Hand-over note: powered partial hand, left

I visited a hand clinic that fits people who have lost all five digits of the left hand but keep the palm. They want a powered partial-hand prosthesis with four fingers and a thumb. The wearer works it by tensing the muscles left in the palm. They also want a hollow display arm of the wearer's shape to show it on. Volume is 150 a year. It is a premium product.

Given by the first wearer:
- The remaining palm is about 80 mm wide and 40 mm thick, and fills the palm to just short of the knuckles.
- The forearm is 55 x 48 mm a little above the wrist.
- On the other hand, the knuckles stand 20 to 23 mm apart.

What it must do:
- Each finger closes on its own round odd shapes, and reaches no more than 110 mm from its knuckle.
- Open hand to fist in 1.2 s.
- 5.4 N at a straight fingertip and at the thumb; 3 N at the little finger.
- A grip stays shut with the power off.
- A 5 kg bag may hang on any one finger, as far out as its middle joint; 20 kg over all four.
- The thumb can be set anywhere over at least 100° round the palm, and stays there while pinching.
- The wrist still bends 55° toward the palm.
- The prosthesis weighs no more than 650 g with batteries, without the display arm.
- It runs on 7.4 V nominal, like the clinic's other equipment.
- The wearer puts it on and changes batteries with one hand and no tools.
- The clinic can replace one finger without remaking what fits the limb.
- It lives with sweat, dust and a shower of rain.

Palms differ from wearer to wearer. The clinic would like everything else to stay the same.

---

**What a finger has to carry**

Two loads size a finger. The first is the 5.4 N press. I want the middle joint to follow the knuckle one to one, so the drive works against both levers. The pad lies 90 mm from the knuckle and 40 mm from the middle joint, so the knuckle needs 5.4 x 0.131 = 0.71 N m. The second is the bag: 49 N at 50 mm is 2.5 N m, held with the power off. A bag let go on the finger at once doubles that; one that falls first does more.

**Where the motors go**

The palm is full of palm. Behind a knuckle's axis I have 13 mm to the frame, which is no place for a motor. Motors on the forearm would have to pull cords across the wrist. A cord 30 mm from the wrist's centre moves 29 mm when the wrist bends 55°, while a joint on a 3.5 mm radius uses only 5.5 mm of cord, so every bend of the wrist would work the fingers. The motors therefore go into the digits, one each, and only wires cross the wrist.

A 10 mm gearmotor, 40 mm long, lies along the base segment. It runs past the middle joint, whose hinge sits on its palm side. The little finger gets a 32 mm motor and a tube 6 mm shorter. The digit's metal is 15 x 18 mm. With covers a finger is 18.8 mm wide at most, which passes at a 20 mm pitch.

**Holding without power**

A planetary gearhead alone would need a brake, and would carry the bag's 2.5 N m at its output, where this size stands about 0.2 N m. I put a worm last instead. The motor turns it through a 1:1 bevel pair, and it walks round a fixed bronze wheel at 25:1, so the digit moves and the wheel stays. With module 0.6 on a 7 mm pitch diameter, the lead angle is atan(0.6/7) = 4.9°, low enough to lock itself. The price is efficiency: I count on 19% from motor to knuckle.

The total ratio is 64 x 25 = 1600. Rated torque is 0.84 A x 0.0029 N m/A x 1600 x 0.19 = 0.74 N m, against the 0.71 needed. The little finger gives 0.40 against 0.37. Free speed at 7.4 V is 87°/s, and 83°/s in the little finger.

The bag puts 2.5 N m / 7.5 mm, about 330 N, on one tooth. The toothed rim is 5 mm wide and the teeth are stubs about 1.4 mm thick at the root, so bending is 6 x 330 x 0.96 / (5 x 1.4²), about 190 MPa, or some 260 with the notch. A bag let go at once makes that 520. Phosphor bronze yields near 350 and common aluminium bronze near 400. I buy CuAl10-type bar quenched and tempered (C63020, about 690 MPa), with a certificate. The same 330 N goes through the worm's head into a PEEK washer at about 31 MPa, and on into a cap of the wheel's bronze.

**The middle joint**

A second motor has no room in a 45 mm fingertip. A stiff link would pass every knock on the fingertip's back into the gears. A tendon only pulls, so a knock folds the tip and a spring straightens it again. It hooks over a post in the knuckle block, rounds a drum on the knuckle's axis and a roller, and ends in the tip on an equal radius of 3.5 mm, which gives 1:1. At 5.4 N on the pad it pulls 5.4 x 40/3.5 = 62 N; the cord is a 1200 N Vectran loop. A screw in the tip takes up its length.

**The thumb**

The thumb flexes with the same drive. Its swing is set by hand, which saves a sixth motor. A spigot turns in a fork, and three disc springs press a bronze clutch plate with 500 N. Two faces rub at a mean radius of 4.3 mm; with friction of 0.25 that holds 2 x 500 x 0.0043 x 0.25 = 1.1 N m. A press of 5.4 N sideways at the tip, up to 53 mm from the axis, asks 0.29. The fork's shoulders stop the swing after 115°.

**What is made for the wearer, and what isn't**

The socket, the frame, the wire terminal on its back, the strap and the display arm follow the limb, and so far the bellows and the controller's case do too. The socket is silicone, moulded round a core of the limb, with a zip so that one hand can close it. The frame is sintered nylon from a scan, lacquered, and held to the socket by four M4 screws. Each knuckle block clamps the frame's 2 mm wall against a steel plate behind it.

At 750 digits a year, housings, tubes and wheels are milled, which asks for inside corners that a small cutter can reach. The wheel's teeth are form-ground. The 1,500 bevels are metal injection moulded. Fairings, fingertips and battery housings are sintered nylon, so slots and undercuts need no tool. Covers are silicone, peeled off a core. Gearmotors, cells, dowels, screws and connectors are bought.

**Power and wires**

Five digits at rated torque draw 4 x 0.84 + 0.45 = 3.8 A. Two 800 mAh cells in series, good for 10 C, supply that. Each sits in its own pod on a forearm strap, and slides 11 mm off its contacts before it lifts out. The controller lies on the back of the arm. There are no encoders: motor current tells when a digit has met something. Four steel domes in the socket pick up the muscles, and a fifth is their earth.

Fourteen thin wires cross the wrist in a bellows, laid in bends with 42 mm of slack; the bellows gives 40 mm. Each finger's lead passes close to its knuckle's axis, so bending hardly draws on it.

**Assembly and service**

Motor, worm and bearings are built up on a bronze support. The fork with its wheel and felts slides over them, and the tube and the finished end follow. The digits go into the frame on the bench. Then the socket is folded in and screwed down, the terminal and band are connected, and the whole is unzipped and drawn over the arm.

To change a finger, the clinic takes off the fairing, unhooks the tendon, loosens one M3 screw and draws the lead's plug out through its 3 mm hole. Frame and socket stay as they are.

**Check against the brief**

- Reach: met, 96 mm.
- Closing on its own: met, one drive a digit. The index closes fully only once the thumb is out of its way.
- Worked by the palm's muscles: not shown. Two pairs of domes give two signals for five drives; how they pick a grip is to be worked out, and tried on the wearer.
- Fist in 1.2 s: 1.08 s by calculation at 7.4 V for the little finger, the slowest. It rests on an assumed 0.1 A for a free digit and leaves out the run-up, so it is to be timed. Nearly empty cells take longer: at 6.5 V it is about 1.25 s. So from 7 V down, where it is 1.15 s, the controller has to make the light in the power button ask for fresh ones.
- Tip force: to be tested. The sums give 5.7 N on the long fingers, 3.2 N on the little finger and 9.6 N on the thumb, so the fingers have only some 5% to spare. All of it rests on the 19%, so it is the first thing to measure.
- Grip with power off: met by calculation, since a worm locks below 50% efficiency and I count on 27.5% for this one; to be tested under vibration. The other side is that no digit opens without power. A wearer can stay hooked to a bus rail that way, and must then get out of the socket. A plain zip tab has to be pinched, so the slider carries a cord loop for the other hand. It is 68 mm round inside and takes a finger up to 21 mm thick. Zip and buckle have to be tried with the arm pulling.
- 5 kg on one finger: met by calculation in the teeth, 520 MPa against 690 with the bag let go at once. The frame's 2 mm nylon wall behind the knuckle is still to be worked out, creep included, and thickened if it falls short. There is no slip clutch, since one set too low would drop the bag, so an overload goes straight into the teeth, and a broken tooth drops it too. One that holds twice the bag's 2.5 N m would need some 2,300 N on plates like the thumb's, for which a digit has no room. The instructions therefore limit a finger to 5 kg, and send an overloaded hand to the clinic. Whether that will do, the clinic has still to be asked.
- 20 kg over four: each finger's teeth hold its 5 kg by calculation; how frame, socket and limb take the sum is to be tested.
- Thumb: met, 115°; the friction figure is to be tested.
- Wrist: met, the bellows reaches about 65° toward the palm. Bending back, where it folds up, is to be tried.
- Mass: I budget 500 g, and 60 g for the display arm. A first sum of the pieces is nearer 580 g without the arm. Both are under 650 g; to be weighed.
- 7.4 V: met, two 3.7 V cells in series.
- One hand, no tools: zip, cam buckle and sliding batteries are there for it; to be tried by wearers.
- Finger change: met, the 2.8 mm plug passes its 3 mm hole.
- Everything else the same for each wearer: met for digits and battery pods, missed for the terminal and the strap, which have to follow the frame and the forearm. The bellows' length and the slant of the controller's spigot hang on both. Still to be worked out are one terminal seat that every frame can carry, one bellows length and one spigot slant that suit every wearer, and one strap length that the buckle takes up over the clinic's whole range of forearms and that still lets the band open over the palm.
- Sweat, dust and rain: not met yet, and the weakest point. Silicone covers are the digits' only seals, and the wheels' greased teeth lie open to the palm. Two felt wipers in each housing, one on each side of the worm, are there to keep grit out of the mesh. Their drag comes off the fingers' 5%: if each presses with 0.5 N at a friction of 0.3, it is 2 x 0.5 x 0.3 x 0.008 = 0.0024 N m, or 0.02 N at the tip. They wipe the teeth but don't seal the slot: the back one ends 1.5 mm short of the slot's floor, and grit can still get past it to the bevels and the worm. It has to reach the floor. The controller's lid has no seal, and its button runs in a 0.3 mm gap; both must be sealed, and the whole then tested, before release.
- Cost: not costed.

One more trade-off is mine. The controller stands about 24 mm off the arm, which a tight sleeve will feel. Running time on a charge isn't worked out yet; a day's grips have to be set against the 800 mAh first.

The model that follows doesn't have the common terminal seat, bellows and spigot, the strap of one length, the deeper back felt and the controller's seals yet. It can't go out before they are in.

design.py (build123d, millimetres) builds the pieces and their assembly, and ends with product, the parts list, where each made piece names the folder of its shop programs. Part 1 of 3:

FILE: design.py
"""Powered partial-hand prosthesis, left, five digits, on its display arm."""
import math
from functools import cache

from build123d import *


X, Y, Z = Vector(1, 0, 0), Vector(0, 1, 0), Vector(0, 0, 1)
CUT = Mode.SUBTRACT

# ---- Digit: origin on the knuckle axis, x toward the tip, z toward the palm
DIGIT_W = 15
PALM_Z, BACK_Z = 5.4, -12.6
PALM_R, BACK_R = 2.5, 6
FLEX_RANGE = 90
PLAY = 0.05
GROUND_TIGHT, TIGHT, PIN_GRIP = 0.015, 0.02, 0.03  # interference in hardened steel, in reamed metal and in nylon
PRINT_PLAY = 0.3
LEAD_IN, SMALL_LEAD_IN = 0.3, 0.2

MODULE, PRESSURE_ANGLE, BACKLASH = 0.6, 25, 0.07
LEAD = math.pi * MODULE
WHEEL_TEETH, WHEEL_FACE, WHEEL_WEB, RIM_R = 25, 5, 4, 5.5  # from this radius on, the toothed rim is wider than hub and foot
ADDENDUM, DEDENDUM, TOOTH_GAIN = 0.8 * MODULE, MODULE, 0.25  # stub teeth; the bronze ones are thicker by what the hardened worm gives up
WHEEL_GAPS = range(-1, 9)  # the sector, counted from the straight finger
HEEL = [(1.2, -12, 0.6), (4.6, -12, 0.3), (4.6, -10), (3.9, -6.6)]  # the housing's shoulder stalls on it when the digit is open
WHEEL_R = MODULE * WHEEL_TEETH / 2
WHEEL_TIP_R = WHEEL_R + ADDENDUM
WHEEL_PITCH = 360 / WHEEL_TEETH
WORM_PITCH_D, WORM_LENGTH = 7, 5  # one start, self-locking
THROAT_R = 4.2  # at the pitch line: a little over the worm, which draws the grease in
LEAD_ANGLE = math.degrees(math.atan(MODULE / WORM_PITCH_D))
WORM_X = WHEEL_R + WORM_PITCH_D / 2
BEVEL_TEETH, BEVEL_APEX, BEVEL_FACE, BEVEL_D = 11, 4, 1.8, 7.1
BEVEL_BACK_D, BEVEL_BACK = 6, 0.95
MOTOR_Z = -WORM_LENGTH / 2 - BEVEL_APEX
MOTOR_D, MOTOR_LONG, MOTOR_SHORT, TAG_R = 10, 40, 32, 2.5
NOSE_D, NOSE_PITCH, NOSE_LENGTH = 5.5, 0.5, 2  # gearhead's M5.5 x 0.5 nose
KEYED_D, KEYED_FLAT, KEYED_PLAY = 2.5, 1, 0.08  # shaft with two flats under each bevel
HEAD_JOURNAL_D, JOURNAL_D, JOURNAL_PLAY = 3, 2, 0.04
WASHER_D, WASHER_T = 5, 0.3
THRUST_D, THRUST_BORE, THRUST_LENGTH = 3.4, 2.4, 5.85
SUPPORT_W, SUPPORT_TOP, SUPPORT_BOTTOM, SUPPORT_R = 8.6, 4.35, -11.5, (2.5, 1.7)
SUPPORT_ARM, SUPPORT_REAR, BEARING_CAP_T = 1.3, 8.2, 1.55
SUPPORT_SCREW_X, SUPPORT_SCREW = 13.5, (1.6, 2.2, 2.8)  # thread, length and head; its hole also takes the grease
# Turned pieces are steps of (diameter, from, to)
WORM = [(JOURNAL_D - JOURNAL_PLAY, -11.4, -9.8), (THRUST_BORE + GROUND_TIGHT, -9.8, -WORM_LENGTH / 2),
        (WORM_PITCH_D + 2 * ADDENDUM, -WORM_LENGTH / 2, WORM_LENGTH / 2), (HEAD_JOURNAL_D - JOURNAL_PLAY, WORM_LENGTH / 2, 4.25)]

# Both motors: V, N m per A, gearhead, and A to move a free digit. Gearhead, bevels and worm pass on 73%, 95% and, in PTFE grease, 27.5%
VOLTS, TORQUE_CONSTANT, GEARHEAD, FREE_AMPS, EFFICIENCY = 7.4, 0.0029, 64, 0.1, 0.19
LONG_WINDING, SHORT_WINDING = (2.4, 0.84, 0.18), (5.4, 0.45, 0.33)  # ohms, rated A, and ohms of the shunt
CHOP_VOLTS, BRIDGE_OHMS = 0.2, 0.8  # a bridge chops at this drop on its shunt; its ohms include the leads

SPINDLE_D, SPINDLE_LENGTH, SPINDLE_FROM = 3, 12, -4.8
BUSH_BORE, BUSH_D, BUSH_LENGTH, BUSH_FLANGE = 3.07, 4.5, 2.1, (6, 0.6)
LUG_IN, LUG_OUT, LUG_R = WHEEL_WEB / 2 + PLAY + BUSH_FLANGE[1], 4.2, 5
SHOULDER_X, SEAM_X, POCKET_X = 4.6, 15.4, 6.5
NECK_X, NECK_STEP = 10.5, 0.4  # the step in the housing's back
WHEEL_SLOT_X = 8.6
WIPER_X, PALM_WIPER, BACK_WIPER = 8.1, (5.6, 3.2, 5.3), (5.9, -6.7, -4.7)  # felts in the wheel's slot: their common end, and where each starts in x and runs in z
MOTOR_X = SEAM_X + NOSE_LENGTH
TIE_Y, TIE_Z, TIE_D, TIE_CLEAR, TIE_THREAD, TIE_SEAT_X = 5.8, 3.1, 1.6, 1.8, 4.8, 7  # M1.6 screws at both ends of the tube
DRUM_R, TENDON_D = 3, 1  # equal at knuckle and middle joint
TENDON_R = DRUM_R + TENDON_D / 2
DRUM_Y, DRUM_W, DRUM_RIM_D, DRUM_GROOVE = 4.3, 2.7, 8, 1.3
WAY_Y, WAY_D, LEAD_Z, DIGIT_LEAD_D = DRUM_Y + DRUM_W / 2, 2.5, -2, 1.3
WAYS = [(WAY_Y, -TENDON_R), (-WAY_Y, LEAD_Z)]  # tendon on one side, motor lead on the other
EYE_CORD, EYE_LENGTH = 0.7, 5  # the tendon is an endless loop, served between its two eyes
POST_X, POST_D, POST_HEIGHT, POST_RECESS = -9.2, 2.8, 2.8, 6  # in the knuckle block's side; an eye hooks over it, and the fairing keeps it on
TUBE_LONG, TUBE_SHORT = 25, 19
HOLLOW = [(-4, 3.6), (4, 3.6), (4, 1.3), (6.5, 1.3), (6.5, -7), (-6.5, -7), (-6.5, 1.3), (-4, 1.3)]

SEAT_X, BLOCK_X = -13, -PALM_Z  # the closed digit stalls on the block's face
BLOCK_GRIP = 2  # under the screw heads
BLOCK_W, BLOCK_TOP, BLOCK_BOTTOM = 16, 6, -13
FOOT_Z, FOOT_W, FOOT_NOTCH, FOOT_ROOM = -2, 7, 0.8, 0.1  # the wheel's foot in its block
GRUB_X, GRUB_D, GRUB_LENGTH = -10, 3, 5
BLOCK_SCREWS = [(-5, 2.6), (5, 2.6), (5, -9.4)]  # three M2 a knuckle
WIRE_HOLE, WIRE_HOLE_D, SLEEVE_GROMMET = WAYS[1], 3, (DIGIT_LEAD_D, 3.1, 3)
PLUG_D, PLUG_LENGTH = 2.8, 8  # draws out through the wire hole, so a digit is changed with the frame on
PLATE_T, PLATE_RIM = 2, 2.2
FAIRING_WALL = 1

# Joint head and thumb tip start at the tube's end; the fingertip has its origin on the middle joint
HINGE_X, HINGE_Z, HINGE_PIN_D, HINGE_PIN_LENGTH = 9.8, 1.2, 2.5, 14
FLANGE_T, HEAD_LENGTH, MOTOR_ROOM, INSULATOR = 3.9, 19.6, 18.6, (9, 0.1)
HEAD_WALL, HEAD_FILLET, SHELF_Z, SHELL_TOP = 0.8, 2.6, -3.5, -0.7  # the joint head's shell round the motor
HEAD_SEAT_X, HEAD_SEAT_Z, TONGUE_END, TONGUE_R = 2.3, 1.3, 14.4, 4  # the screws' heads lie behind the tendon's sweep
TONGUE_Y, CHEEK_IN, CHEEK_OUT, CHEEK_R = 3.5, 5, 7, 3.5
TIP_BUSH_BORE, TIP_BUSH_LENGTH = 2.57, CHEEK_OUT - TONGUE_Y - PRINT_PLAY
TIP_BUSH_FLANGE = (2 * DRUM_R, CHEEK_IN - TONGUE_Y - PRINT_PLAY)
ROLLER_AT, ROLLER_D, ROLLER_BORE, ROLLER_LENGTH = (2, 3.7, -0.2), 3, 1.65, 2.2
ROLLER_PIN_D, ROLLER_PIN_LENGTH, KNOCK_OUT_D = 1.5, 8, 1.2  # the sleeve shuts the pin in, and a wire pushes it out from the far side
TENDON_Y, TENDON_MEETS, TENDON_LEAVES = 4.4, 144, 70  # on the fingertip's drum
FERRULE_LENGTH, FERRULE_FROM, FERRULE_SLIDE, TAKE_UP, SETTING_SEAT = 10, 6, 3, 1.5, 21  # along the tendon from there
FERRULE, FERRULE_FORK, FERRULE_PIN_AT, FERRULE_THREAD, SEAT_PLATE = (3, 2.5), (1, 3.6), 2, 4.8, (7, 3.4, 1.5)
SEAT_WINDOW, SETTING_WAY = 6, 3.4  # from the seat plate's pocket into the spring's slot, and the groove for the screw's head
SMALL_PIN_SEAT, SMALL_PIN_SLIP = 1.45, 1.55  # for a grooved pin in nylon, and for a plain one in metal
SPRING_EYE, SPRING_PIN = (22.6, 0, -2.8), (35, 0, 2)  # on the head, and in the tip; in a fist the coils clear the head by 1
SPRING_EYE_R, SPRING_EYE_T, SPRING_EYE_BORE = 1.3, 1.2, 1.2
SPRING_D, SPRING_WIRE, SPRING_COILS = 3.6, 0.3, 47  # close-wound, with a full loop at each end
SPRING_TENSION = 0.25  # N, wound in; it pulls with 0.36 N on the straight finger and 1.3 N in a fist
SPRING_LENGTH, SPRING_FREE = 21.8, 19.2  # with its loops, from the eye's bore to the pin
SKIN_T = 0.9
STRETCH = 0.25  # a side, where silicone grips
SLEEVE_FROM = -19
CREASE = Plane((6, 0, 5.2), x_dir=Y, z_dir=(1, 0, 0.25))
# Rows of a sculpted body: x, y, z of the centre, half width, height above and below it, fullness, roll, yaw
FINGERTIP = [(3, 0, -4.7, 8.5, 9.7, 9.9, 3.4), (11, 0, -4.7, 9.4, 9.3, 10.6, 2.8), (18, 0, -3.4, 7.8, 8, 8.9, 2.4), (25, 0, -1.4, 6.6, 6.8, 7.2, 2.2),
             (31, 0, 0.8, 6.6, 6.8, 7.4, 2.2), (37, 0, 4.2, 6.4, 6.6, 6.8, 2.1), (41, 0, 6.8, 6.1, 5.9, 5.9, 2.1), (44, 0, 8.4, 4.9, 4.4, 4.4, 2), (45.6, 0, 9.2, 2.2, 2, 2, 2)]
FINGER_PAD, FINGER_PAD_D = Plane((40.2, 0, 11.4), x_dir=Y, z_dir=(-0.3, 0, 1)), 8.6
TENON_LENGTH, TENON_LEAD_IN = 18, 0.5  # the thumb tip's, in its motor tube
MOTOR_RELIEF, RELIEF_END = (-0.7, 0.3), 17.4  # toward back and palm, so that the thumb tip bends clear of its motor
THUMB_LEAD_TURN = -45  # about the motor: here the lead's groove leaves the tenon's flank whole
TIP_WASHER, WASHER_SLOT = (1.7, 3.5, 0.3), 1  # ISO 7092; it drops into its slot from the palm side
THUMB_COVER_FROM, THUMB_BEAD_X, THUMB_SEAM_Z = -19, 9.5, -3.2
THUMB_NAIL, THUMB_NAIL_SIZE = Plane((29, 0, -7.3), x_dir=Y, z_dir=(0.6, 0, -0.8)), (5.5, 7)
THUMB_TIP = [(-19, 0, -3.6, 9.3, 10.5, 11.6, 4.4), (-6, 0, -3.6, 9.2, 10.5, 11.3, 4.4), (6, 0, -3.6, 9.2, 10.7, 11.2, 4.2), (15, 0, -3.6, 9.5, 11.2, 11.2, 3.4),
             (23, 0, -1.8, 9.2, 10.4, 10, 3), (31, 0, 1.6, 8.6, 8, 7.4, 3), (37, 0, 3.8, 7.4, 5, 4.8, 2.8), (40, 0, 4.8, 4.4, 2, 2, 2.4)]

# ---- Hand: origin in the middle of the arm's open end
AXIS_HEIGHT = 48.4
# Knuckle centre, yaw, roll, flexion as drawn, tube
FINGERS = {"index": ((280, 40.5, 26), -11, 25, 14, TUBE_LONG),
           "middle": ((277.5, 21.5, 19), -16.5, 25, 9, TUBE_LONG),
           "ring": ((267.5, 1.5, 12), -18.5, 20, 2, TUBE_LONG),
           "little": ((256.5, -16.5, 7), -17.5, 19, 4, TUBE_SHORT)}
ROTATOR_AT, ROTATOR_PITCH = (207, 25, 45.5), 14
SWING, SWING_FROM, SWING_RANGE, SWING_TRIPOD = 42, 30, 115, 136  # degrees up from +y; at the far stop the thumb meets the middle finger
THUMB_ALONG, THUMB_OUT, THUMB_LEAN = 14, 23, 55  # the thumb's knuckle on the hinge plate
THUMB_FLEX, THUMB_FROM, THUMB_RANGE = 73, 30, 60
HINGE_PLATE_W, HINGE_PLATE_BACK, BARREL_LENGTH, OVERHANG = 9, -10, 7.5, 6.2
CLUTCH_D, CLUTCH_BORE, CLUTCH_T, CLUTCH_FLATS = 11, 6.2, 1.5, 4.6
DISC_SPRING, DISC_SPRINGS = (4.2, 10, 0.66), 3  # each 0.85 high when free; in series, their 500 N hold the swing with 1.1 N m on two faces; drawn flat
EAR_T, EAR_W, FRONT_EAR_X = 2.5, 11, 10  # the front ear lies under the hinge plate
THUMB_BASE, THUMB_BASE_Z, MOUND_TOP = (30, 17.5, 3), -9.2, -6.7  # inside the frame
BASE_SCREWS = (-9.5, 5)  # M3, under the cap and under the barrel
SPIGOT_D, SPIGOT_HEAD_D, BARREL_END = 6, 8, CLUTCH_T + BARREL_LENGTH
# From the rear ear's face: M4 thread, rear journal, keyed slip seat, and the head that is the front journal
SPIGOT = [(4, -11.8, 0.15 - EAR_T - CLUTCH_T), (SPIGOT_D - 0.07, 0.15 - EAR_T - CLUTCH_T, CLUTCH_T + 0.5), (SPIGOT_D - 0.03, CLUTCH_T + 0.5, BARREL_END),
          (SPIGOT_HEAD_D - 0.07, BARREL_END, FRONT_EAR_X + EAR_T)]
SPIGOT_KEY, KEYSEAT, KEYWAY, SPIGOT_KEY_X = (6, 2, 2), 1.2, (2.03, 1), CLUTCH_T + BARREL_LENGTH / 2  # DIN 6885 A, a sliding fit in the hub
GRUB_WAY_D, GRUB_WAY_FROM = 3.6, 13  # for the tap and the key of the thumb's digit screw
# The hinge plate's stepped flank, which lies flush under the fairing's near cheek
FLANK = [(CLUTCH_T, OVERHANG), (8, OVERHANG), (9, 8.4, 1.6), (20.5, 8.4), (20.5, 13.7), (15.6, 13.7), (14.6, 11.5, 1.6), (10, 11.5), (9, 10.3, 1.6), (CLUTCH_T, 10.1)]
CAP_D, CAP_LENGTH, CAP_BORE, CAP_DEPTH, CAP_GAP = 11, 6.2, 7.95, 5.2, 0.8  # a fingernail goes into the gap
FAIRING_SCREWS, FAIRING_THREAD = [(4.6, 11), (1.8, 19.3)], 5  # M2, on the thumb's far side
LEAD_PAD = (12.5, 12.5)  # here the fairing holds the thumb's lead against the hinge plate
HOOD_R, HOOD_W, THUMB_FAIRING_W = 14.8, 17.4, 22

SOCKET_WALL, FRAME_WALL, FRAME_GAP, WIRE_ROOM = 3, 2, 0.3, 5
CUFF_WALL = 1.6
PALM = [(148, 3.3, 0, 29.8, 22.8, 22.8, 2.2, 0, 0), (168, 5.2, 1, 32.6, 23, 23, 2.2, 1, 0), (188, 8.8, 4, 39.8, 24, 23, 2.4, 4, -2),
        (206, 11.4, 7, 43.2, 24, 22, 2.5, 9, -7), (222, 11.2, 9.5, 42.2, 22, 20, 2.5, 14, -13)]
STUMP_END = [(234, 10.6, 11, 38.6, 18.5, 16.5, 2.5, 17, -17), (241, 10, 12, 32, 13, 12, 2.4, 18, -18), (244.5, 9.5, 12.5, 21, 7, 6.5, 2.3, 18, -18)]
FRAME_END = [(236, 10.8, 11.4, 39.6, 18.8, 16.6, 2.7, 17, -17), (251, 12.4, 12.5, 39.4, 13, 11, 3.4, 18, -18), (265, 11.5, 13, 40, 8.5, 6.5, 4, 18, -18)]
CUFF = Plane((162, 3, 0), z_dir=(1, -0.08, 0.16))
WINDOW = [(187, -4, 27), (198, -2, 28), (210, -3, 29), (218, -10, 27), (221, -20, 20), (218, -28, 10), (208, -31, 3), (195, -31, 4), (182, -28, 11), (177, -21, 19), (180, -11, 24)]
WINDOW_PLANE = Plane((198, -18, 20), x_dir=X, z_dir=(0, -0.65, 0.76))
# The frame's edge over the palm, seen from above, and over the back
PALM_EDGE = [(214, 64), (206, 52), (193, 44), (182, 34), (178, 22), (178, 10), (182, 3), (191, 1), (203, -1), (208, -14), (208, -40)]
BACK_EDGE = [(210, 64), (205, 53), (197, 45), (182, 37), (177, 12), (181, -18), (194, -27), (208, -40)]
EDGE_SPLIT = Plane((205, 11, 7), x_dir=X, z_dir=(0, -0.14, 1))
ZIP_FROM, ZIP_TO, ZIP_FACING, ZIP_W = Vector(164, 36.6, 4), Vector(201, 53.8, 13), Vector(-0.45, 0.86, 0.24), 8
EDGE_LAND = [(28, -13), (49.2, -9.6, 10), (49.2, 4), (28, 4)]  # seen onto the zip: it blunts the frame's edge where that runs out on the socket
TAPE_W, TAPE_T, TAPE_DROP, TAPE_END = 18, 0.6, 2, 33  # the zip's tapes run on inside the silicone
SLIDER, SLIDER_FROM, SLIDER_RUN = (8, 6.4, 1), 1, 37  # its lower plate, and the ends of its way
PALM_ANCHORS = [((189, 10, 0), Z), ((228, 41, 10), Z)]  # the second lies under the thumb
BACK_ANCHORS = [((192, -9, 0), -Z), ((192, 31, 0), -Z)]  # 40 mm apart
ANCHOR_FLATS, ANCHOR_CORNER, ANCHOR_FLANGE_D, ANCHOR_FLANGE_T = 7, 1, 12, 0.8  # the square keys it in the frame against its screw's torque
BOSS_D, BOSS_FOOT_D = 9.5, ANCHOR_FLANGE_D
ANCHOR_PILOT, ANCHOR_SQUEEZE = 2.5, 0.4  # the barrel seats in the frame, and the flange then squeezes the silicone by 15%
PALM_BOSS, BACK_BOSS, TERMINAL_T = 4, 7.4, 2.6  # each screw ends 1 mm short of the skin
DOME_SITES = [((x, y, 8), -Z) for x, y in ((204, -17), (218, -13), (209, 45), (223, 44), (207, 23))]  # a pair on each border of the hand, and the earth
DOME_D, DOME_H, DOME_RIM, DOME_STUD = 9, 2, 0.8, 5.5
DOME_COLLAR, DOME_KEY = (5, 2.3), (1.5, 1.8)  # the nut clamps the tag on this collar, while a hex key holds the stud
TAG_T, DOME_WASHER = 0.5, (3.2, 7, 0.6)
AMPLIFIER_SITE, AMPLIFIER = ((226, 19, 5), -Z), (14, 24, 1)
DOME_PADS = [(-5, 9.8), (-5, 7), (-5, -9.8), (-5, -7), (-5, 4.2)]
AMPLIFIER_PLUG = (-3.6, -1.3)
THUMB_WIRE_HOLE = Plane((244, 32, 36), x_dir=Y, z_dir=(4, 0, -3))
MOUND = [(x, 0, MOUND_TOP - 12 - drop, half, 12, 3, fullness) for x, half, drop, fullness in (
    (-27, 9, 5.5, 2.4), (-22, 13, 1.8, 2.7), (-15, 15.5, 0.1, 3), (-5, 16, 0, 3), (5, 16, 0, 3), (14, 15, 0.1, 3), (20, 13, 2.8, 2.7), (27, 9, 10.5, 2.4))]  # over the thumb plate
# Where each motor's pair rounds the end of the socket, from the little finger's side across
FAN_OUT = {"little": [(236, -8, -6), (236.5, -13, -1)], "ring": [(240, 4, -4), (244, 5, 5)], "middle": [(241, 8, -5), (246, 17, -2)],
           "thumb": [(241, 9, -5), (246, 27, 1), (254, 31, 9), (256, 32, 22)], "index": [(240, 10, -5), (246, 34, 2.5)]}
HARNESS_Y, MEANDER_R, MEANDER_TURNS = 2, 3.6, 4  # down the back, and in the bellows, where 42 mm of slack let the wrist bend
BATTERY_CORE_D, BATTERY_LEAD_D = 1.3, 2.7  # three cores of thin-walled AWG 20, and their bundle
CORE_D = 0.6  # thin-walled AWG 28, which the motor and signal plugs take
ARM_WALL = 0.9
FOREARM = [(0, 0, 0, 32.5, 31, 31, 2), (18, 0, 0, 32, 30, 29, 2), (36, 0.3, 0, 31.8, 28.5, 26, 2), (54, 1.4, 0, 29.7, 26.5, 24.3, 2.1), (72, 1.8, 0, 27.6, 24.2, 24, 2.2),
           (90, 2, 0, 27.4, 24, 24, 2.2), (110, 2.2, 0, 27.4, 23, 23, 2.2), (130, 2.6, 0, 27.8, 21.8, 21.5, 2.2)]

# ---- Band: angles run from the palm toward the thumb side
BAND_AT = (88, 1.5, 0)
STRAP_W, STRAP_T = 32, 1
POD_ANGLE, POD_R = 120, 33.2
POD_L, POD_W, POD_H, POD_CORNER = 84, 35, 11, 4
POD_BLOCK, POD_FLOOR, RAIL_H, RAIL_Y = 12, 2, 6.5, 14.6
POD_SCREW_X, POD_SCREW_Y, POD_COVER_T = -POD_L / 2 + 5, 12.5, 1.6
GROMMET = [(5.8, -0.8, 0), (4.2, 0, 1.6), (5.8, 1.6, 2.4)]  # grips the battery lead
SADDLE_L, SADDLE_W, SADDLE_H, SADDLE_T, SADDLE_X = 72, 35, 4.6, 2.4, 3
SADDLE_SCREWS, JAW_W, JAW_RIM = (-23, 21), 28, 3.5
BATTERY_FROM, BATTERY_TO = -POD_L / 2 + POD_BLOCK + 0.2, POD_L / 2 - 2
BATTERY_LUGS, BATTERY_SLIDE = ((-22, 7), (22, 10)), 11  # from and length; it slides off the contacts and then lifts out
LUG_HEIGHTS = {1: 2, -1: 2.9}  # by side; with the unequal lengths they key the battery
CELL, CELL_X, CELL_Z = (54, 26, 6), 8, 3.2
CONTACT, CONTACT_Z = (4, 8, 4), 5.8
LAMP_AT = (-POD_L / 2 + 5, 5, 5.8)
BUCKLE_ANGLE, BUCKLE_R = 33, 26.4
BUCKLE_L, BUCKLE_W, BUCKLE_H = 39, 27, 7.8
BAR_Y, BAR_R = 11.7, 1.8  # the strap's fixed end is sewn round it
BAR_Z = STRAP_T + BAR_R
ANVIL_Y, ANVIL_R = 6.5, 1  # the free end runs under the anvil, round its edge and back under the cam
ANVIL_Z = STRAP_T + ANVIL_R
LEVER_PIN, LEVER_W, LEVER_T, LEVER_PIN_LENGTH = (5.8, 5.9), STRAP_W + 0.4, 2, 10
CAM_R, CAM_THROW, CAM_PAST, LEVER_BORE = 1.4, 1.15, 30, 1.55  # degrees past centre when shut
TAIL = [(16, 0), (21, 14), (26, 38), (37, 52), (26, 61), (8, 50), (-3, 36), (-10, 15), (-16, 0)]
TAIL_RADII = (60, 30, 3, 6, 30, 40, 60)
STRAP_PAD = (36, 14, 1.5)
RIB_GROOVE, TAIL_RIBS, PAD_RIBS = (0.8, 0.15), (2.4, 24), (3.5, 8)  # the weave: width and depth, pitch and count
CASE_R, CASE_L, CASE_W, CASE_H, CASE_WALL = 32.5, 84, 37, 13.6, 1.6  # controller, on the back of the forearm
CASE_X, BOARD_X = -9, -5  # their middles; both run on past the screws for the battery plugs
INLET_X = CASE_X - CASE_L / 2
CASE_SCREWS = [(x, y) for x in (-28, 28) for y in (-13.5, 13.5)]
CASE_SCREW_Z, INLET_Z, OUTLET_Z, CASE_SET_BACK, PLUG_H = 2.2, 10.5, 9.2, 8, 6.3
REST, REST_R, REST_GRIP, REST_SCREWS = (46, 22, 8.3), 45, 5, (-19.5, 19.5)  # the controller's saddle
BOARD, BOARD_Z = (72, 33, 1), 3.6
BUTTON_AT, BUTTON_D, SWITCH = (-17, 8), 7, (4.2, 3.2, 2.5)
KEY_D, KEY_H, KEY_TRAVEL, BUTTON_FREE = 2.4, 1.3, 0.25, 0.5  # the free way takes up the case's tolerance
BUTTON = [(3, BOARD_Z + BOARD[2] + SWITCH[2] + BUTTON_FREE, CASE_H - 1), (BUTTON_D + 2, CASE_H - 1, CASE_H), (BUTTON_D, CASE_H, CASE_H + CASE_WALL)]
MOTOR_PLUGS, SIGNAL_PLUG = [(21.4, y) for y in (-5.6, 0.4, 6.4, 12.4, -13.5)], (27.6, 1)
MOTOR_SOCKET = (-1.9, 2.1, 1.2, 0.7)  # JST ACH, 2 A: pads, mouth, pitch and height of the cores
BATTERY_SOCKET = (3.4, -4.4, 2, 1)  # Molex Pico-Lock, 5.5 A, likewise
BATTERY_PINS = {"plus": 1, "lamp": 2, "minus": 4}  # alike on both leads and both sockets, so that either lead works in either
BATTERY_PLUGS, BOARD_CORNER, BOARD_HOLE, AMPLIFIER_CORNER = [(-36, -7.2), (-36, 7.2)], 3, 2.4, 2
BELLOWS_W, BELLOWS_H, BELLOWS_FOLDS, BELLOWS_CUFF, BELLOWS_WALL = 18, 7, 9, 5, 1
TERMINAL_LIP, TERMINAL_NOTCH = 7, (16, 6, 6)  # the hood's wall toward the socket ends here, 1.2 thick
FOLD_DEPTH, BEAD, CABLE_TIE = 4, 0.6, (2.5, 0.9)  # the folds give 40 mm, for 65 degrees of wrist


# ---- Modelling aids

def block(x0, x1, y0, y1, z0, z1, mode=Mode.ADD):
    with Locations(((x0 + x1) / 2, (y0 + y1) / 2, (z0 + z1) / 2)):
        Box(abs(x1 - x0), abs(y1 - y0), abs(z1 - z0), mode=mode)


def rod(start, way, d, length, mode=Mode.ADD):
    add(Solid.make_cylinder(d / 2, length, Plane(start, z_dir=way)), mode=mode)


def bore(start, way, d, length):
    rod(start, way, d, length, CUT)


def disc(seat, d, z0, z1, mode=Mode.ADD):
    rod(seat.origin + seat.z_dir * z0, seat.z_dir, d, z1 - z0, mode)


def stepped(steps):
    for d, z0, z1 in steps:
        disc(Plane.XY, d, z0, z1)


def lead_in(mouth, inward, d, size=LEAD_IN):
    add(Solid.make_cone(d / 2 + size, d / 4, d / 4 + size, Plane(mouth, z_dir=inward)), mode=CUT)


def across(x):
    return Plane.YZ.offset(x)


def side(y=0):
    return Plane.XZ.offset(-y)


def outline(corners):
    """A face from corners (u, v) or (u, v, radius)."""
    face = Face(Wire.make_polygon([c[:2] for c in corners]))
    for u, v, radius in (c for c in corners if len(c) > 2):
        face = face.fillet_2d(radius, [face.vertices().sort_by_distance((u, v, 0))[0]])
    return face if face.normal_at().Z > 0 else -face


def ring(x, y, z, half, up, down, n, roll=0, yaw=0):
    """One section of a sculpted body; n is 2 for an ellipse and more for a fuller shape."""
    points = []
    for k in range(24):
        c, s = math.cos(k * math.pi / 12), math.sin(k * math.pi / 12)
        r = (abs(c) ** n + abs(s) ** n) ** (-1 / n)
        points.append(Vector(0, half * r * c, (up if s > 0 else down) * r * s))
    curve = Edge.make_spline(points[18:] + points[:18], periodic=True, parameters=list(range(25)))
    return Pos(x, y, z) * Rot(Z=yaw) * Rot(X=roll) * Wire([curve])


def grown(rows, by, back=0):
    """The rows with a layer added all round, and more on the back."""
    return [(*r[:3], r[3] + by, r[4] + by, r[5] + by + back, *r[6:]) for r in rows]


def lining(rows, wall, back=0):
    """The rows of the room inside a wall that closes the far end too."""
    tip = rows[-1][0]
    return [(r[0] - wall * max(0, 1 - (tip - r[0]) / (8 * wall)), *r[1:]) for r in grown(rows, -wall, -back)]


def body(rows):
    """A smooth solid through the rows; one more between each two keeps the loft from bulging."""
    padded = [[2 * a - b for a, b in zip(rows[0], rows[1])], *rows, [2 * a - b for a, b in zip(rows[-1], rows[-2])]]
    between = [[(9 * (b + c) - a - d) / 16 for a, b, c, d in zip(*padded[k:k + 4])] for k in range(len(rows) - 1)]
    return Solid.make_loft([ring(*r) for pair in zip(rows, between) for r in pair] + [ring(*rows[-1])])


def digit_section(more=0, step=0):
    half, top, bottom = DIGIT_W / 2 + more, PALM_Z + more, BACK_Z + step - more
    return outline([(-half, bottom, BACK_R + more), (half, bottom, BACK_R + more), (half, top, PALM_R + more), (-half, top, PALM_R + more)])


def support_section(more=0):
    half, (back, palm) = SUPPORT_W / 2 + more, (r + more for r in SUPPORT_R)
    return outline([(-half, SUPPORT_BOTTOM - more, back), (half, SUPPORT_BOTTOM - more, back), (half, SUPPORT_TOP + more, palm), (-half, SUPPORT_TOP + more, palm)])


def slot(start, end, width):
    with BuildSketch(mode=Mode.PRIVATE) as sketch:
        SlotCenterPoint((Vector(start) + Vector(end)) / 2, end, width)
    return sketch.sketch.face()


def polar(r, degrees):
    return r * math.cos(math.radians(degrees)), r * math.sin(math.radians(degrees))


def flank(teeth, wider, below, above):
    """Radius and half angle of an involute tooth gap, from below the pitch circle to above it."""
    pitch, alpha = MODULE * teeth / 2, math.radians(PRESSURE_ANGLE)
    base, root, top = pitch * math.cos(alpha), pitch - below, pitch + above
    points = []
    for r in (root + (top - root) * k / 4 for k in range(5)):
        roll = math.acos(min(base / r, 1))
        points.append((r, math.degrees((LEAD / 2 + wider) / 2 / pitch + math.tan(roll) - roll - math.tan(alpha) + alpha)))
    return points


def at(place, *point):
    return tuple((place * Pos(*point)).position)


def way(place, *direction):
    return tuple((place * Pos(*direction)).position - place.position)


@cache
def socket_skin():
    return body(PALM + STUMP_END)


def limb_rows(play):
    """The socket's inside; its wall thins toward the cuff."""
    return grown(PALM[:2], -CUFF_WALL - play) + lining(PALM + STUMP_END, SOCKET_WALL + play)[2:]


def frame_skin(by):
    return body(grown(PALM + FRAME_END, FRAME_GAP + by, WIRE_ROOM))


def seat(site):
    """The plane that touches the socket where a line from inside leaves it."""
    point, normal = max(socket_skin().find_intersection_points(Axis(*site)), key=lambda hit: hit[0].dot(site[1]))
    return Plane(point, x_dir=X - normal * normal.X, z_dir=normal)


# ---- Places

KNUCKLES = {name: Pos(centre) * Rot(Z=yaw) * Rot(X=roll) for name, (centre, yaw, roll, _, _) in FINGERS.items()}
ROTATOR = Pos(ROTATOR_AT) * Rot(Y=-ROTATOR_PITCH)
SWUNG = ROTATOR * Rot(X=SWING - 90)
THUMB_ROOT = Pos(THUMB_ALONG, 0, THUMB_OUT) * Rot(Y=-THUMB_LEAN) * Rot(X=180)
TENDON_LINE = Plane(Pos(Y=TENDON_Y) * Rot(Y=-TENDON_LEAVES) * Pos(X=TENDON_R) * Rot(X=180))
ZIP_WAY = (ZIP_TO - ZIP_FROM).normalized()
ZIP_LENGTH = round((ZIP_TO - ZIP_FROM).length)
ZIP_SEAT = Plane(ZIP_FROM, x_dir=ZIP_WAY, z_dir=ZIP_FACING - ZIP_WAY * ZIP_FACING.dot(ZIP_WAY))


def on_band(angle, radius):
    return Rot(X=-angle) * Pos(0, 0, radius)


PODS = [on_band(angle, POD_R) for angle in (POD_ANGLE, -POD_ANGLE)]
BUCKLE = on_band(BUCKLE_ANGLE, BUCKLE_R)
CASE = Pos(X=-CASE_SET_BACK) * on_band(180, CASE_R)
BELLOWS_FROM = Vector(at(Pos(BAND_AT) * CASE, CASE_X + CASE_L / 2 + 2.5, 0, OUTLET_Z))
BELLOWS_TO = Vector(167, 8, -30)
BELLOWS_LENGTH = round((BELLOWS_TO - BELLOWS_FROM).length)
BELLOWS_SEAT = Plane(BELLOWS_FROM, x_dir=Z.cross(BELLOWS_TO - BELLOWS_FROM), z_dir=BELLOWS_TO - BELLOWS_FROM)
BELLOWS_ENDS = [BELLOWS_SEAT.location, BELLOWS_SEAT.location * Pos(Z=BELLOWS_LENGTH) * Rot(X=180)]


# ---- Digit drive

def foot_slot():
    """A close fit on a wheel's foot, with relieved corners. Digit screw and grip both press the foot against the wall at its back."""
    half, back, front = WHEEL_WEB / 2 + PLAY, FOOT_Z - FOOT_W / 2, FOOT_Z + FOOT_W / 2 + FOOT_ROOM
    with BuildSketch() as sketch:
        add(outline([(-half, back), (half, back), (half, front), (-half, front)]))
        with Locations(*[(y, z) for y in (0.2 - half, half - 0.2) for z in (back + 0.75, front - 0.75)]):
            Circle(0.8)
    return sketch.sketch


def eye_recess():
    return slot((POST_X, -TENDON_R), (BLOCK_X, -TENDON_R), POST_RECESS)


def make_knuckle_block():
    with BuildPart() as part:
        with BuildSketch(across(SEAT_X)):
            with Locations((0, (BLOCK_TOP + BLOCK_BOTTOM) / 2)):
                RectangleRounded(BLOCK_W, BLOCK_TOP - BLOCK_BOTTOM, 2.5)
            with Locations(WIRE_HOLE):
                Circle(WIRE_HOLE_D / 2, mode=CUT)
        extrude(amount=BLOCK_X - SEAT_X)
        chamfer(part.faces().sort_by(Axis.X)[-1].outer_wire().edges(), LEAD_IN)
        extrude(across(SEAT_X) * foot_slot(), BLOCK_X - SEAT_X, mode=CUT)
        with BuildSketch(side(BLOCK_W / 2)):
            add(eye_recess())
            with Locations((POST_X, -TENDON_R)):
                Circle(POST_D / 2, mode=CUT)
        extrude(amount=POST_HEIGHT, mode=CUT)
        lead_in((BLOCK_X, *WIRE_HOLE), -X, WIRE_HOLE_D)
        for y, z in BLOCK_SCREWS:
            bore((SEAT_X, y, z), X, 2.2, BLOCK_GRIP)
            bore((SEAT_X + BLOCK_GRIP, y, z), X, 4.1, BLOCK_X - SEAT_X)
        bore((GRUB_X, 0, BLOCK_TOP), -Z, GRUB_D, GRUB_LENGTH)
        bore((GRUB_X, 0, BLOCK_BOTTOM), Z, 2, 4.8)  # M2 for the fairing
    return part.part


def sector_gaps(opened):
    return WHEEL_GAPS[round(opened / WHEEL_PITCH):]


def sector_ends(opened):
    gaps = sector_gaps(opened)
    return (gaps[0] - 2) * WHEEL_PITCH, (gaps[-1] + 0.8) * WHEEL_PITCH


def wheel_sector(opened):
    first, last = sector_ends(opened)
    with BuildSketch() as sector:
        Circle(WHEEL_TIP_R)
        add(outline([(0, 0), *[polar(2 * WHEEL_TIP_R, a) for a in (last, 180, 260, first)]]), mode=CUT)
    return sector.sketch


def wheel_rim(opened):
    with BuildSketch() as rim:
        add(wheel_sector(opened))
        Circle(RIM_R, mode=CUT)
    return rim.sketch


def wheel_blank(opened):
    first, last = sector_ends(opened)
    low, high, root = FOOT_Z - FOOT_W / 2, FOOT_Z + FOOT_W / 2, WHEEL_R - 1.5 * MODULE
    heel = [(*tuple(Vector(u, v).rotate(Axis.Z, opened))[:2], *r) for u, v, *r in HEEL]
    with BuildSketch() as blank:
        add(wheel_sector(opened))
        add(outline([(0, 0), polar(root, last), (-4.2, high, 1.4), (SEAT_X + 0.2, high, 0.3), (SEAT_X + 0.2, low, 0.3), (heel[0][0] / 2 - 1, low, 1.5), *heel, polar(root, first)]))
        with Locations((GRUB_X, high + 1)):  # notch for the digit screw
            RectangleRounded(GRUB_D + 0.2, 2 + 2 * FOOT_NOTCH, 0.55, mode=CUT)
        Circle((SPINDLE_D - TIGHT) / 2, mode=CUT)
    return blank.sketch


def wheel_flank():
    return flank(WHEEL_TEETH, BACKLASH - TOOTH_GAIN, ADDENDUM, ADDENDUM + 0.1)


def sector_wheel(opened):
    """Its gaps lean at the worm's lead angle and are throated round it, so that a flank bears across the face.
    The teeth hold all that hangs on the digit, so it is cut from aluminium bronze bar that is sold quenched and tempered: C63020 to AMS 4590."""
    gaps = sector_gaps(opened)
    with BuildPart() as gap:
        with BuildSketch():
            with BuildLine():
                left, right = [ThreePointArc([polar(r, sign * a) for r, a in wheel_flank()[::2]]) for sign in (1, -1)]
                ThreePointArc(left @ 0, (WHEEL_R - DEDENDUM, 0), right @ 0)
                Line(left @ 1, right @ 1)
            make_face()
        revolve(axis=Axis((WHEEL_R + THROAT_R, 0, 0), Y))
    with BuildPart() as part:
        extrude(wheel_blank(opened), WHEEL_WEB / 2, both=True)
        extrude(wheel_rim(opened), WHEEL_FACE / 2, both=True)
        with PolarLocations(0, len(gaps), gaps[0] * WHEEL_PITCH, len(gaps) * WHEEL_PITCH):
            add(gap.part, rotation=(-LEAD_ANGLE, 0, 0), mode=CUT)
        for sign in (1, -1):
            lead_in(Z * sign * WHEEL_WEB / 2, -Z * sign, SPINDLE_D - TIGHT)
    return part.part


def make_worm_wheel():
    return sector_wheel(0)


def make_thumb_wheel():
    return sector_wheel(THUMB_FROM)


def wheel_slot():
    return outline([(-LUG_IN, -8.2, 1.4), (LUG_IN, -8.2, 1.4), (LUG_IN, 9), (-LUG_IN, 9)])


def worm_room():
    return outline([(y, z, 1.7) for y, z in ((-3.4, -5.6), (3.4, -5.6), (3.4, 3.6), (-3.4, 3.6))])


def side_ways():
    """Beside the gear support."""
    return [slot((y / 2, z), (y - math.copysign(0.12, y), z), WAY_D + 0.3) for y, z in WAYS]


def screw_notch(sign):
    return outline([(sign * LUG_OUT, TIE_Z - 1.7, 1.4), (sign * 10, TIE_Z - 1.7), (sign * 10, 8), (sign * LUG_OUT, 8)])


def make_gear_housing():
    thread, _, head = SUPPORT_SCREW
    with BuildPart() as part:
        extrude(across(SHOULDER_X) * digit_section(step=NECK_STEP), NECK_X - SHOULDER_X)
        extrude(across(NECK_X) * digit_section(), SEAM_X - NECK_X)
        with BuildSketch(side()):
            Circle(LUG_R)
            Rectangle(SHOULDER_X, 2 * LUG_R, align=(Align.MIN, Align.CENTER))
        extrude(amount=LUG_OUT, both=True)
        extrude(across(WHEEL_SLOT_X) * wheel_slot(), -WHEEL_SLOT_X - LUG_R, mode=CUT)
        for pocket in (support_section(PLAY), *side_ways()):
            extrude(across(SUPPORT_REAR) * pocket, SEAM_X, mode=CUT)
        loft([across(SEAM_X) * support_section(PLAY + LEAD_IN), across(SEAM_X - LEAD_IN) * support_section(PLAY)], mode=CUT)
        extrude(across(POCKET_X) * worm_room(), SUPPORT_REAR - POCKET_X, mode=CUT)
        bore((0, -LUG_OUT, 0), Y, BUSH_D - TIGHT, 2 * LUG_OUT)
        for sign, (y, z) in zip((1, -1), WAYS):
            extrude(across(TIE_SEAT_X) * screw_notch(sign), SHOULDER_X - TIE_SEAT_X, mode=CUT)
            bore((SHOULDER_X, sign * TIE_Y, TIE_Z), X, TIE_CLEAR, SEAM_X)
            bore((SHOULDER_X, y, z), X, WAY_D, SEAM_X)
        with Locations(Plane((SUPPORT_SCREW_X, 0, BACK_Z), z_dir=-Z)):
            CounterSinkHole(thread / 2 + 0.1, head / 2, 2, 90)
    return part.part


def felt_wiper(x, low, high):
    """Glued between the slot's walls, and drawn as the wheel presses it; it is cut 0.5 longer, so that its nap reaches between the teeth."""
    with BuildPart() as part:
        block(x, WIPER_X, -LUG_IN, LUG_IN, low, high)
        bore((0, -DIGIT_W, 0), Y, 2 * (WHEEL_TIP_R + PLAY), 2 * DIGIT_W)
    return part.part


def make_palm_wiper():
    return felt_wiper(*PALM_WIPER)


def make_back_wiper():
    return felt_wiper(*BACK_WIPER)


def make_gear_support():
    """Carries the gearhead and the worm's foot, and pilots the tube on the housing; the worm drops in from above"""
    sill = SUPPORT_BOTTOM + SUPPORT_ARM
    with BuildPart() as part:
        extrude(across(SUPPORT_REAR) * support_section(), MOTOR_X - SUPPORT_REAR)
        block(0, SEAM_X, -SUPPORT_W, SUPPORT_W, sill, SUPPORT_TOP, CUT)
        bore((SEAM_X, 0, MOTOR_Z), X, NOSE_D, NOSE_LENGTH)
        bore((WORM_X, 0, sill), -Z, JOURNAL_D, SUPPORT_ARM)
        bore((SUPPORT_SCREW_X, 0, sill), -Z, SUPPORT_SCREW[0], SUPPORT_ARM)
    return part.part


def make_bearing_cap():
    """Takes the worm's head and the thrust of the grip, so it is of the wheels' bronze; the housing's pocket shuts it in against the support"""
    with BuildPart() as part:
        extrude(across(SUPPORT_REAR) * support_section(), SEAM_X - SUPPORT_REAR - TIGHT)
        split(bisect_by=Plane.XY.offset(SUPPORT_TOP - BEARING_CAP_T))
        bore((WORM_X, 0, 0), Z, HEAD_JOURNAL_D, SUPPORT_TOP)
        lead_in((WORM_X, 0, SUPPORT_TOP - BEARING_CAP_T), Z, HEAD_JOURNAL_D, SMALL_LEAD_IN)
    return part.part


def worm_gap(r):
    return LEAD / 2 + TOOTH_GAIN + (2 * r - WORM_PITCH_D) * math.tan(math.radians(PRESSURE_ANGLE)) + 0.04


def flats(z0, z1):
    for sign in (1, -1):
        block(sign * KEYED_FLAT, sign * KEYED_D, -KEYED_D, KEYED_D, z0, z1, CUT)


def make_worm():
    """One piece with its shaft; the thrust sleeve is pressed on until it holds the bevel against the thread's end."""
    root, top = WORM_PITCH_D / 2 - DEDENDUM, WORM_PITCH_D / 2 + ADDENDUM + 0.1
    section = side() * outline([(r, sign * worm_gap(r) / 2) for r, sign in ((root, -1), (top, -1), (top, 1), (root, 1))])
    groove = Solid.sweep(section, Wire([Edge.make_helix(LEAD, LEAD, root)]), is_frenet=True)
    with BuildPart() as part:
        Cylinder(WORM_PITCH_D / 2 + ADDENDUM, WORM_LENGTH, rotation=(0, 0, 100))
        for turn in range(-2, 2):
            add(Pos(Z=turn * LEAD) * groove, mode=CUT)
        stepped(WORM[:2] + WORM[3:])
        chamfer([part.edges().sort_by(Axis.Z)[end] for end in (0, -1)], SMALL_LEAD_IN)
        flats(*WORM[1][1:])
    return part.part


def make_bevel_gear():
    """A straight mitre gear with its back on z = 0; the gaps are laid out on the back cone."""
    pitch_r, lean = MODULE * BEVEL_TEETH / 2, math.sqrt(0.5)
    spur = flank(BEVEL_TEETH / lean, BACKLASH, 1.25 * MODULE, MODULE + 0.15)
    corners = [Vector(*polar(r * lean, sign * a / lean), -(2 * pitch_r - r * lean)) for sign in (1, -1) for r, a in spur[::sign]]
    gap = Solid.make_loft([Wire.make_polygon([c * (depth / -c.Z) + Z * BEVEL_APEX for c in corners]) for depth in (1.8, BEVEL_APEX + 0.3)], ruled=True)
    slope = (pitch_r + MODULE * lean) / (pitch_r - MODULE * lean)
    with BuildPart() as part:
        with BuildSketch(side()):
            add(outline([(0, 0), (BEVEL_BACK_D / 2, 0), (BEVEL_D / 2, BEVEL_BACK), (BEVEL_D / 2, BEVEL_APEX - BEVEL_D / 2 / slope), ((BEVEL_APEX - BEVEL_FACE) * slope, BEVEL_FACE), (0, BEVEL_FACE)]))
        revolve(axis=Axis.Z)
        with PolarLocations(0, BEVEL_TEETH, 180 / BEVEL_TEETH):
            add(gap, mode=CUT)
        with BuildSketch():
            Circle(KEYED_D / 2)
            Rectangle(2 * KEYED_FLAT + KEYED_PLAY, 2 * KEYED_D, mode=Mode.INTERSECT)
        extrude(amount=BEVEL_FACE, mode=CUT)
    return part.part


def make_ring(inside, outside, length):
    with BuildPart() as part:
        with BuildSketch():
            Circle(outside / 2)
            Circle(inside / 2, mode=CUT)
        extrude(amount=length)
    return part.part


def flanged_bush(inside, length, flange, thick):
    with BuildPart() as part:
        stepped([(BUSH_D, 0, length - thick), (flange, length - thick, length)])
        chamfer(part.edges().sort_by(Axis.Z)[0], SMALL_LEAD_IN)
        Hole(inside / 2)
    return part.part


def make_lug_bush():
    """Drawn into its lug from inside the fork until its flange seats; the flanges guide the wheel's hub, and keep its rim off the lugs."""
    return flanged_bush(BUSH_BORE, BUSH_LENGTH, *BUSH_FLANGE)


def make_tip_bush():
    """Its flange is the fingertip's drum, so that the tendon bears through bronze on the hinge pin"""
    return flanged_bush(TIP_BUSH_BORE, TIP_BUSH_LENGTH, *TIP_BUSH_FLANGE)


def make_thrust_sleeve():
    with BuildPart() as part:
        add(make_ring(THRUST_BORE, THRUST_D, THRUST_LENGTH))
        lead_in((0, 0, 0), Z, THRUST_BORE, SMALL_LEAD_IN)
    return part.part


def make_tendon_roller():
    return make_ring(ROLLER_BORE, ROLLER_D, ROLLER_LENGTH)


def make_tendon_drum():
    """The tendon winds onto it as the knuckle bends. It slips on the spindle, and the fairing keeps it there."""
    with BuildPart() as part:
        add(make_ring(BUSH_BORE, DRUM_RIM_D, DRUM_W))
        with Locations((0, 0, (DRUM_W - DRUM_GROOVE) / 2)):
            add(make_ring(2 * DRUM_R, DRUM_RIM_D + 1, DRUM_GROOVE), mode=CUT)
    return part.part

def make_tendon_ferrule():
    """A fork for the tendon's eye, whose pin the fingertip's channel shuts in. Its screw moves the tip by 6 degrees a turn, and thread locker keeps it set"""
    (height, width), (gap, depth) = FERRULE, FERRULE_FORK
    with BuildPart() as part:
        block(-height / 2, height / 2, -width / 2, width / 2, 0, FERRULE_LENGTH)
        block(-height, height, -gap / 2, gap / 2, 0, depth, CUT)
        bore((0, -width / 2, FERRULE_PIN_AT), Y, SMALL_PIN_SLIP, width)
        disc(Plane.XY, TIE_D, FERRULE_LENGTH - FERRULE_THREAD, FERRULE_LENGTH, CUT)
    return part.part


def seat_plate_blank(more=0):
    with BuildSketch() as blank:
        RectangleRounded(SEAT_PLATE[0] + 2 * more, SEAT_PLATE[1] + 2 * more, 1)
    return blank.sketch


def make_seat_plate():
    """Spreads the tendon screw's pull over the nylon"""
    with BuildPart() as part:
        extrude(seat_plate_blank(), SEAT_PLATE[2])
        Hole(TIE_CLEAR / 2)
    return part.part


def tube_hollow():
    return outline([(y, z) if (abs(y), z) == HOLLOW[2] else (y, z, 1.6) for y, z in HOLLOW])


def motor_tube(length):
    with BuildPart() as part:
        with BuildSketch(across(SEAM_X)):
            add(digit_section())
            add(tube_hollow(), mode=CUT)
            with Locations((0, MOTOR_Z)):
                Circle(MOTOR_D / 2 + 0.1, mode=CUT)
        extrude(amount=length)
        extrude(across(SEAM_X) * support_section(PLAY), NOSE_LENGTH + PLAY, mode=CUT)
        for y in (TIE_Y, -TIE_Y):
            bore((SEAM_X, y, TIE_Z), X, TIE_D, TIE_THREAD)
            bore((SEAM_X + length, y, TIE_Z), -X, TIE_D, TIE_THREAD)
    return part.part


def make_motor_tube():
    return motor_tube(TUBE_LONG)


def make_short_motor_tube():
    return motor_tube(TUBE_SHORT)


# ---- Fingers

def head_section(shelf):
    """The digit's section, cut down to a shelf on both sides of the tongue."""
    with BuildSketch() as section:
        add(digit_section())
        for sign in (1, -1):
            add(outline([(sign * TONGUE_Y, shelf, HEAD_FILLET), (sign * DIGIT_W, shelf), (sign * DIGIT_W, DIGIT_W), (sign * TONGUE_Y, DIGIT_W)]), mode=CUT)
    return section.sketch


def head_hollow():
    """Room for the motor's rear and its lead."""
    half, top, bottom = DIGIT_W / 2 - HEAD_WALL, SHELF_Z - HEAD_WALL, BACK_Z + HEAD_WALL
    with BuildSketch() as hollow:
        add(outline([(-half, bottom, 4.8), (half, bottom, 4.8), (half, top, HEAD_FILLET), (-half, top, HEAD_FILLET)]))
        with Locations((0, MOTOR_Z)):
            Circle(MOTOR_D / 2 + 0.1)
    return hollow.sketch


def head_side():
    """Tongue, shell and spring eye, seen along the hinge."""
    x, _, z = SPRING_EYE
    neck, under = z + SPRING_EYE_R, z - SPRING_EYE_R
    with BuildSketch() as profile:
        add(outline([(0, BACK_Z), (HEAD_LENGTH, BACK_Z), (HEAD_LENGTH, under, 1.6), (x, under), (x, neck), (HEAD_LENGTH, neck, 1.6), (HEAD_LENGTH + neck - SHELL_TOP, SHELL_TOP),
                     (TONGUE_END, SHELL_TOP, 1.6), (TONGUE_END, PALM_Z, TONGUE_R), (0, PALM_Z)]))
        with Locations((x, z)):
            Circle(SPRING_EYE_R)
    return profile.sketch


def roller_window():
    """Open to the motor's room, so that the tendon's eye passes under the roller."""
    _, y, z = ROLLER_AT
    near, far, top, bottom = y - 0.15, y + ROLLER_LENGTH + 0.15, z + ROLLER_D / 2 + 0.5, MOTOR_Z
    return outline([(near, bottom, 0.8), (far, bottom, 0.8), (far, top, 0.8), (near, top, 0.8)])


def make_joint_head():
    """Aluminium, since the self-locking worm keeps the tendon's load on its pins: 25 MPa under the roller's in a fist"""
    (rx, _, rz), end = ROLLER_AT, SPRING_EYE[0] + 2 * SPRING_EYE_R
    with BuildPart() as part:
        extrude(across(0) * digit_section(), HEAD_SEAT_X)
        extrude(across(0) * head_section(HEAD_SEAT_Z), FLANGE_T)
        extrude(across(0) * head_section(SHELF_Z), end)
        extrude(side() * head_side(), DIGIT_W, both=True, mode=Mode.INTERSECT)
        for sign in (1, -1):
            block(HEAD_LENGTH, end, sign * SPRING_EYE_T / 2, sign * DIGIT_W, BACK_Z, PALM_Z, CUT)
            bore((0, sign * TIE_Y, TIE_Z), X, TIE_CLEAR, HEAD_SEAT_X)
        extrude(across(0) * head_hollow(), MOTOR_ROOM, mode=CUT)
        extrude(across(0) * roller_window(), FLANGE_T + 0.1, mode=CUT)
        bore(Vector(SPRING_EYE) - Y * SPRING_EYE_T / 2, Y, SPRING_EYE_BORE, SPRING_EYE_T)
        bore((HINGE_X, TONGUE_Y, HINGE_Z), -Y, HINGE_PIN_D - TIGHT, 2 * TONGUE_Y)
        lead_in((HINGE_X, TONGUE_Y, HINGE_Z), -Y, HINGE_PIN_D, SMALL_LEAD_IN)
        bore((rx, DIGIT_W / 2, rz), -Y, SMALL_PIN_SLIP, ROLLER_PIN_LENGTH)
        bore((rx, DIGIT_W / 2, rz), -Y, KNOCK_OUT_D, DIGIT_W)
    return part.part


def make_fingertip_core():
    (high, half), mouth = (v / 2 + 0.1 for v in FERRULE), TENDON_LINE.offset(FERRULE_FROM - FERRULE_SLIDE)
    with BuildPart() as part:
        add(body(lining(FINGERTIP, SKIN_T)))
        split(bisect_by=CREASE.offset(0.2))
        disc(FINGER_PAD, 16, -SKIN_T, 5, CUT)
        for sign in (1, -1):
            with BuildSketch(side(sign * (CHEEK_IN + CHEEK_OUT) / 2)):
                Circle(CHEEK_R)
                add(outline([(0, -CHEEK_R), (11, -CHEEK_R - 0.6), (11, 1), (6, 2), (0, 2.6)]))
            extrude(amount=(CHEEK_OUT - CHEEK_IN) / 2, both=True)
        rod((0, -TONGUE_Y - PRINT_PLAY, 0), -Y, BUSH_D, 2)
        bore((0, 0, 0), -Y, HINGE_PIN_D + 2 * PLAY, CHEEK_OUT)
        bore((0, 0, 0), Y, BUSH_D - PIN_GRIP, CHEEK_OUT)
        with Locations(mouth):  # the ferrule's channel, and the window that it is dropped in through
            block(-high, high, -half, half, 0, FERRULE_SLIDE + FERRULE_LENGTH + TAKE_UP, CUT)
            block(0, 8, -half, half, 0, FERRULE_LENGTH + 2 * PRINT_PLAY, CUT)
        with BuildSketch(TENDON_LINE.offset(SETTING_SEAT - SEAT_PLATE[2])):  # the seat plate slides in from the side, and stops on its corners
            with Locations((0, 0), (0, -SEAT_PLATE[1] / 2)):
                add(seat_plate_blank(PRINT_PLAY / 2))
            Rectangle(SEAT_WINDOW, 2 * TENDON_Y)
        extrude(amount=SEAT_PLATE[2] + PRINT_PLAY, mode=CUT)
        disc(TENDON_LINE, TIE_D + PRINT_PLAY, FERRULE_FROM, SETTING_SEAT, CUT)
        extrude(TENDON_LINE.offset(SETTING_SEAT) * slot((0, 0), (0, -SETTING_WAY), SETTING_WAY), 8, mode=CUT)
        clear = HEAD_LENGTH - HINGE_X + 0.5
        block(CHEEK_R + 1, clear, -CHEEK_IN, CHEEK_IN, -20, -0.8, CUT)
        block(CHEEK_R + 1, clear, -DIGIT_W, DIGIT_W, -20, -CHEEK_R - 0.8, CUT)
        with BuildSketch(side()):  # the spring swings in this slot
            add(outline([(5, -15), (SPRING_PIN[0] + 2, SPRING_PIN[2] - 1.9), (SPRING_PIN[0] + 2, SPRING_PIN[2] + 2.4), (5, 0)]))
        extrude(amount=SPRING_D / 2 + PRINT_PLAY, both=True, mode=CUT)
        bore((SPRING_PIN[0], -DIGIT_W / 2, SPRING_PIN[2]), Y, SMALL_PIN_SEAT, DIGIT_W)
    return part.part


def make_fingertip_cover():
    """Each finger's cover is parted at the crease of the middle joint"""
    with BuildPart() as room:
        add(body(lining(FINGERTIP, SKIN_T + STRETCH)))
        disc(FINGER_PAD, 16, -SKIN_T, 5, CUT)
    with BuildPart() as part:
        add(body(FINGERTIP))
        disc(FINGER_PAD, 16, -0.2, 5, CUT)
        disc(FINGER_PAD, FINGER_PAD_D, -1.6, 0.1)
        add(room.part, mode=CUT)
        split(bisect_by=CREASE)
    return part.part


def make_finger_sleeve():
    lowered = Pos(Z=-HINGE_Z)
    with BuildPart() as part:
        loft([lowered * across(x).location * digit_section(SKIN_T + more) for x, more in ((SLEEVE_FROM, 0), (-6, -0.05), (3, 0.15), (12, 0.7))])
        with BuildSketch(Plane.XY.offset(PALM_Z - HINGE_Z)):  # pad over the joint
            with Locations((-0.8, 0)):
                RectangleRounded(8, 2 * TONGUE_Y, 1)
        extrude(amount=SKIN_T + 0.7)
        extrude(lowered * across(SLEEVE_FROM).location * digit_section(-STRETCH), 32, mode=CUT)
        split(bisect_by=CREASE.offset(-0.3), keep=Keep.BOTTOM)
        with BuildSketch(side()):  # the fingertip rolls round this corner
            add(outline([(1, 1.8), (12, 1.8), (12, 9), (1, 9)]))
            Circle(CREASE.origin.dot(CREASE.z_dir) - 0.35, mode=CUT)
        extrude(amount=DIGIT_W, both=True, mode=CUT)
        for sign in (1, -1):
            block(-CHEEK_R, 12, sign * (TONGUE_Y + 0.3), sign * (CHEEK_OUT + 0.3), 0, 8, CUT)
    return part.part


def trough(half, floor, radius):
    return outline([(-half, 5), (-half, floor, radius), (half, floor, radius), (half, 5)])


def make_knuckle_fairing():
    """Ahead of the block its inside follows the gear housing, which braces the cheeks where a fist leaves them free"""
    half, floor = BLOCK_W / 2 + 0.1, BLOCK_BOTTOM
    with BuildPart() as part:
        with BuildSketch(across(SEAT_X + 0.2)):
            add(trough(half + FAIRING_WALL, floor - FAIRING_WALL, 3.5))
            add(trough(DIGIT_W / 2 + PRINT_PLAY, BACK_Z - PRINT_PLAY, BACK_R + PRINT_PLAY), mode=CUT)
        extrude(amount=26)
        extrude(across(SEAT_X) * trough(half, floor, 2.5), BLOCK_X + PRINT_PLAY - SEAT_X, mode=CUT)
        with BuildSketch(side()):
            add(outline([(SEAT_X, -16), (8, -16), (12, -6, 6), (9.5, 3.5, 4), (-3, 3.5, 4), (BLOCK_X, -1.5, 2), (SEAT_X, -1.5)]))
        extrude(amount=BLOCK_W, both=True, mode=Mode.INTERSECT)
        bore((GRUB_X, 0, floor), -Z, 2.3, FAIRING_WALL)
        # A knock on a cheek goes into the spindle's end, or into the lug below the motor lead
        rod((0, half, 0), -Y, SPINDLE_D + 2, half - SPINDLE_FROM - SPINDLE_LENGTH - 0.2)
        rod((0, -half, 0.4 - LUG_R), Y, SPINDLE_D, half - LUG_OUT - PRINT_PLAY)
    return part.part


def knuckle_plate_blank(more=0):
    (left, top), (right, _), (_, bottom) = BLOCK_SCREWS
    with BuildSketch() as blank:
        add(outline([(left, top), (left, WIRE_HOLE[1]), (0, bottom), (right, bottom), (right, top)]))
        offset(amount=PLATE_RIM + more)
    return blank.sketch
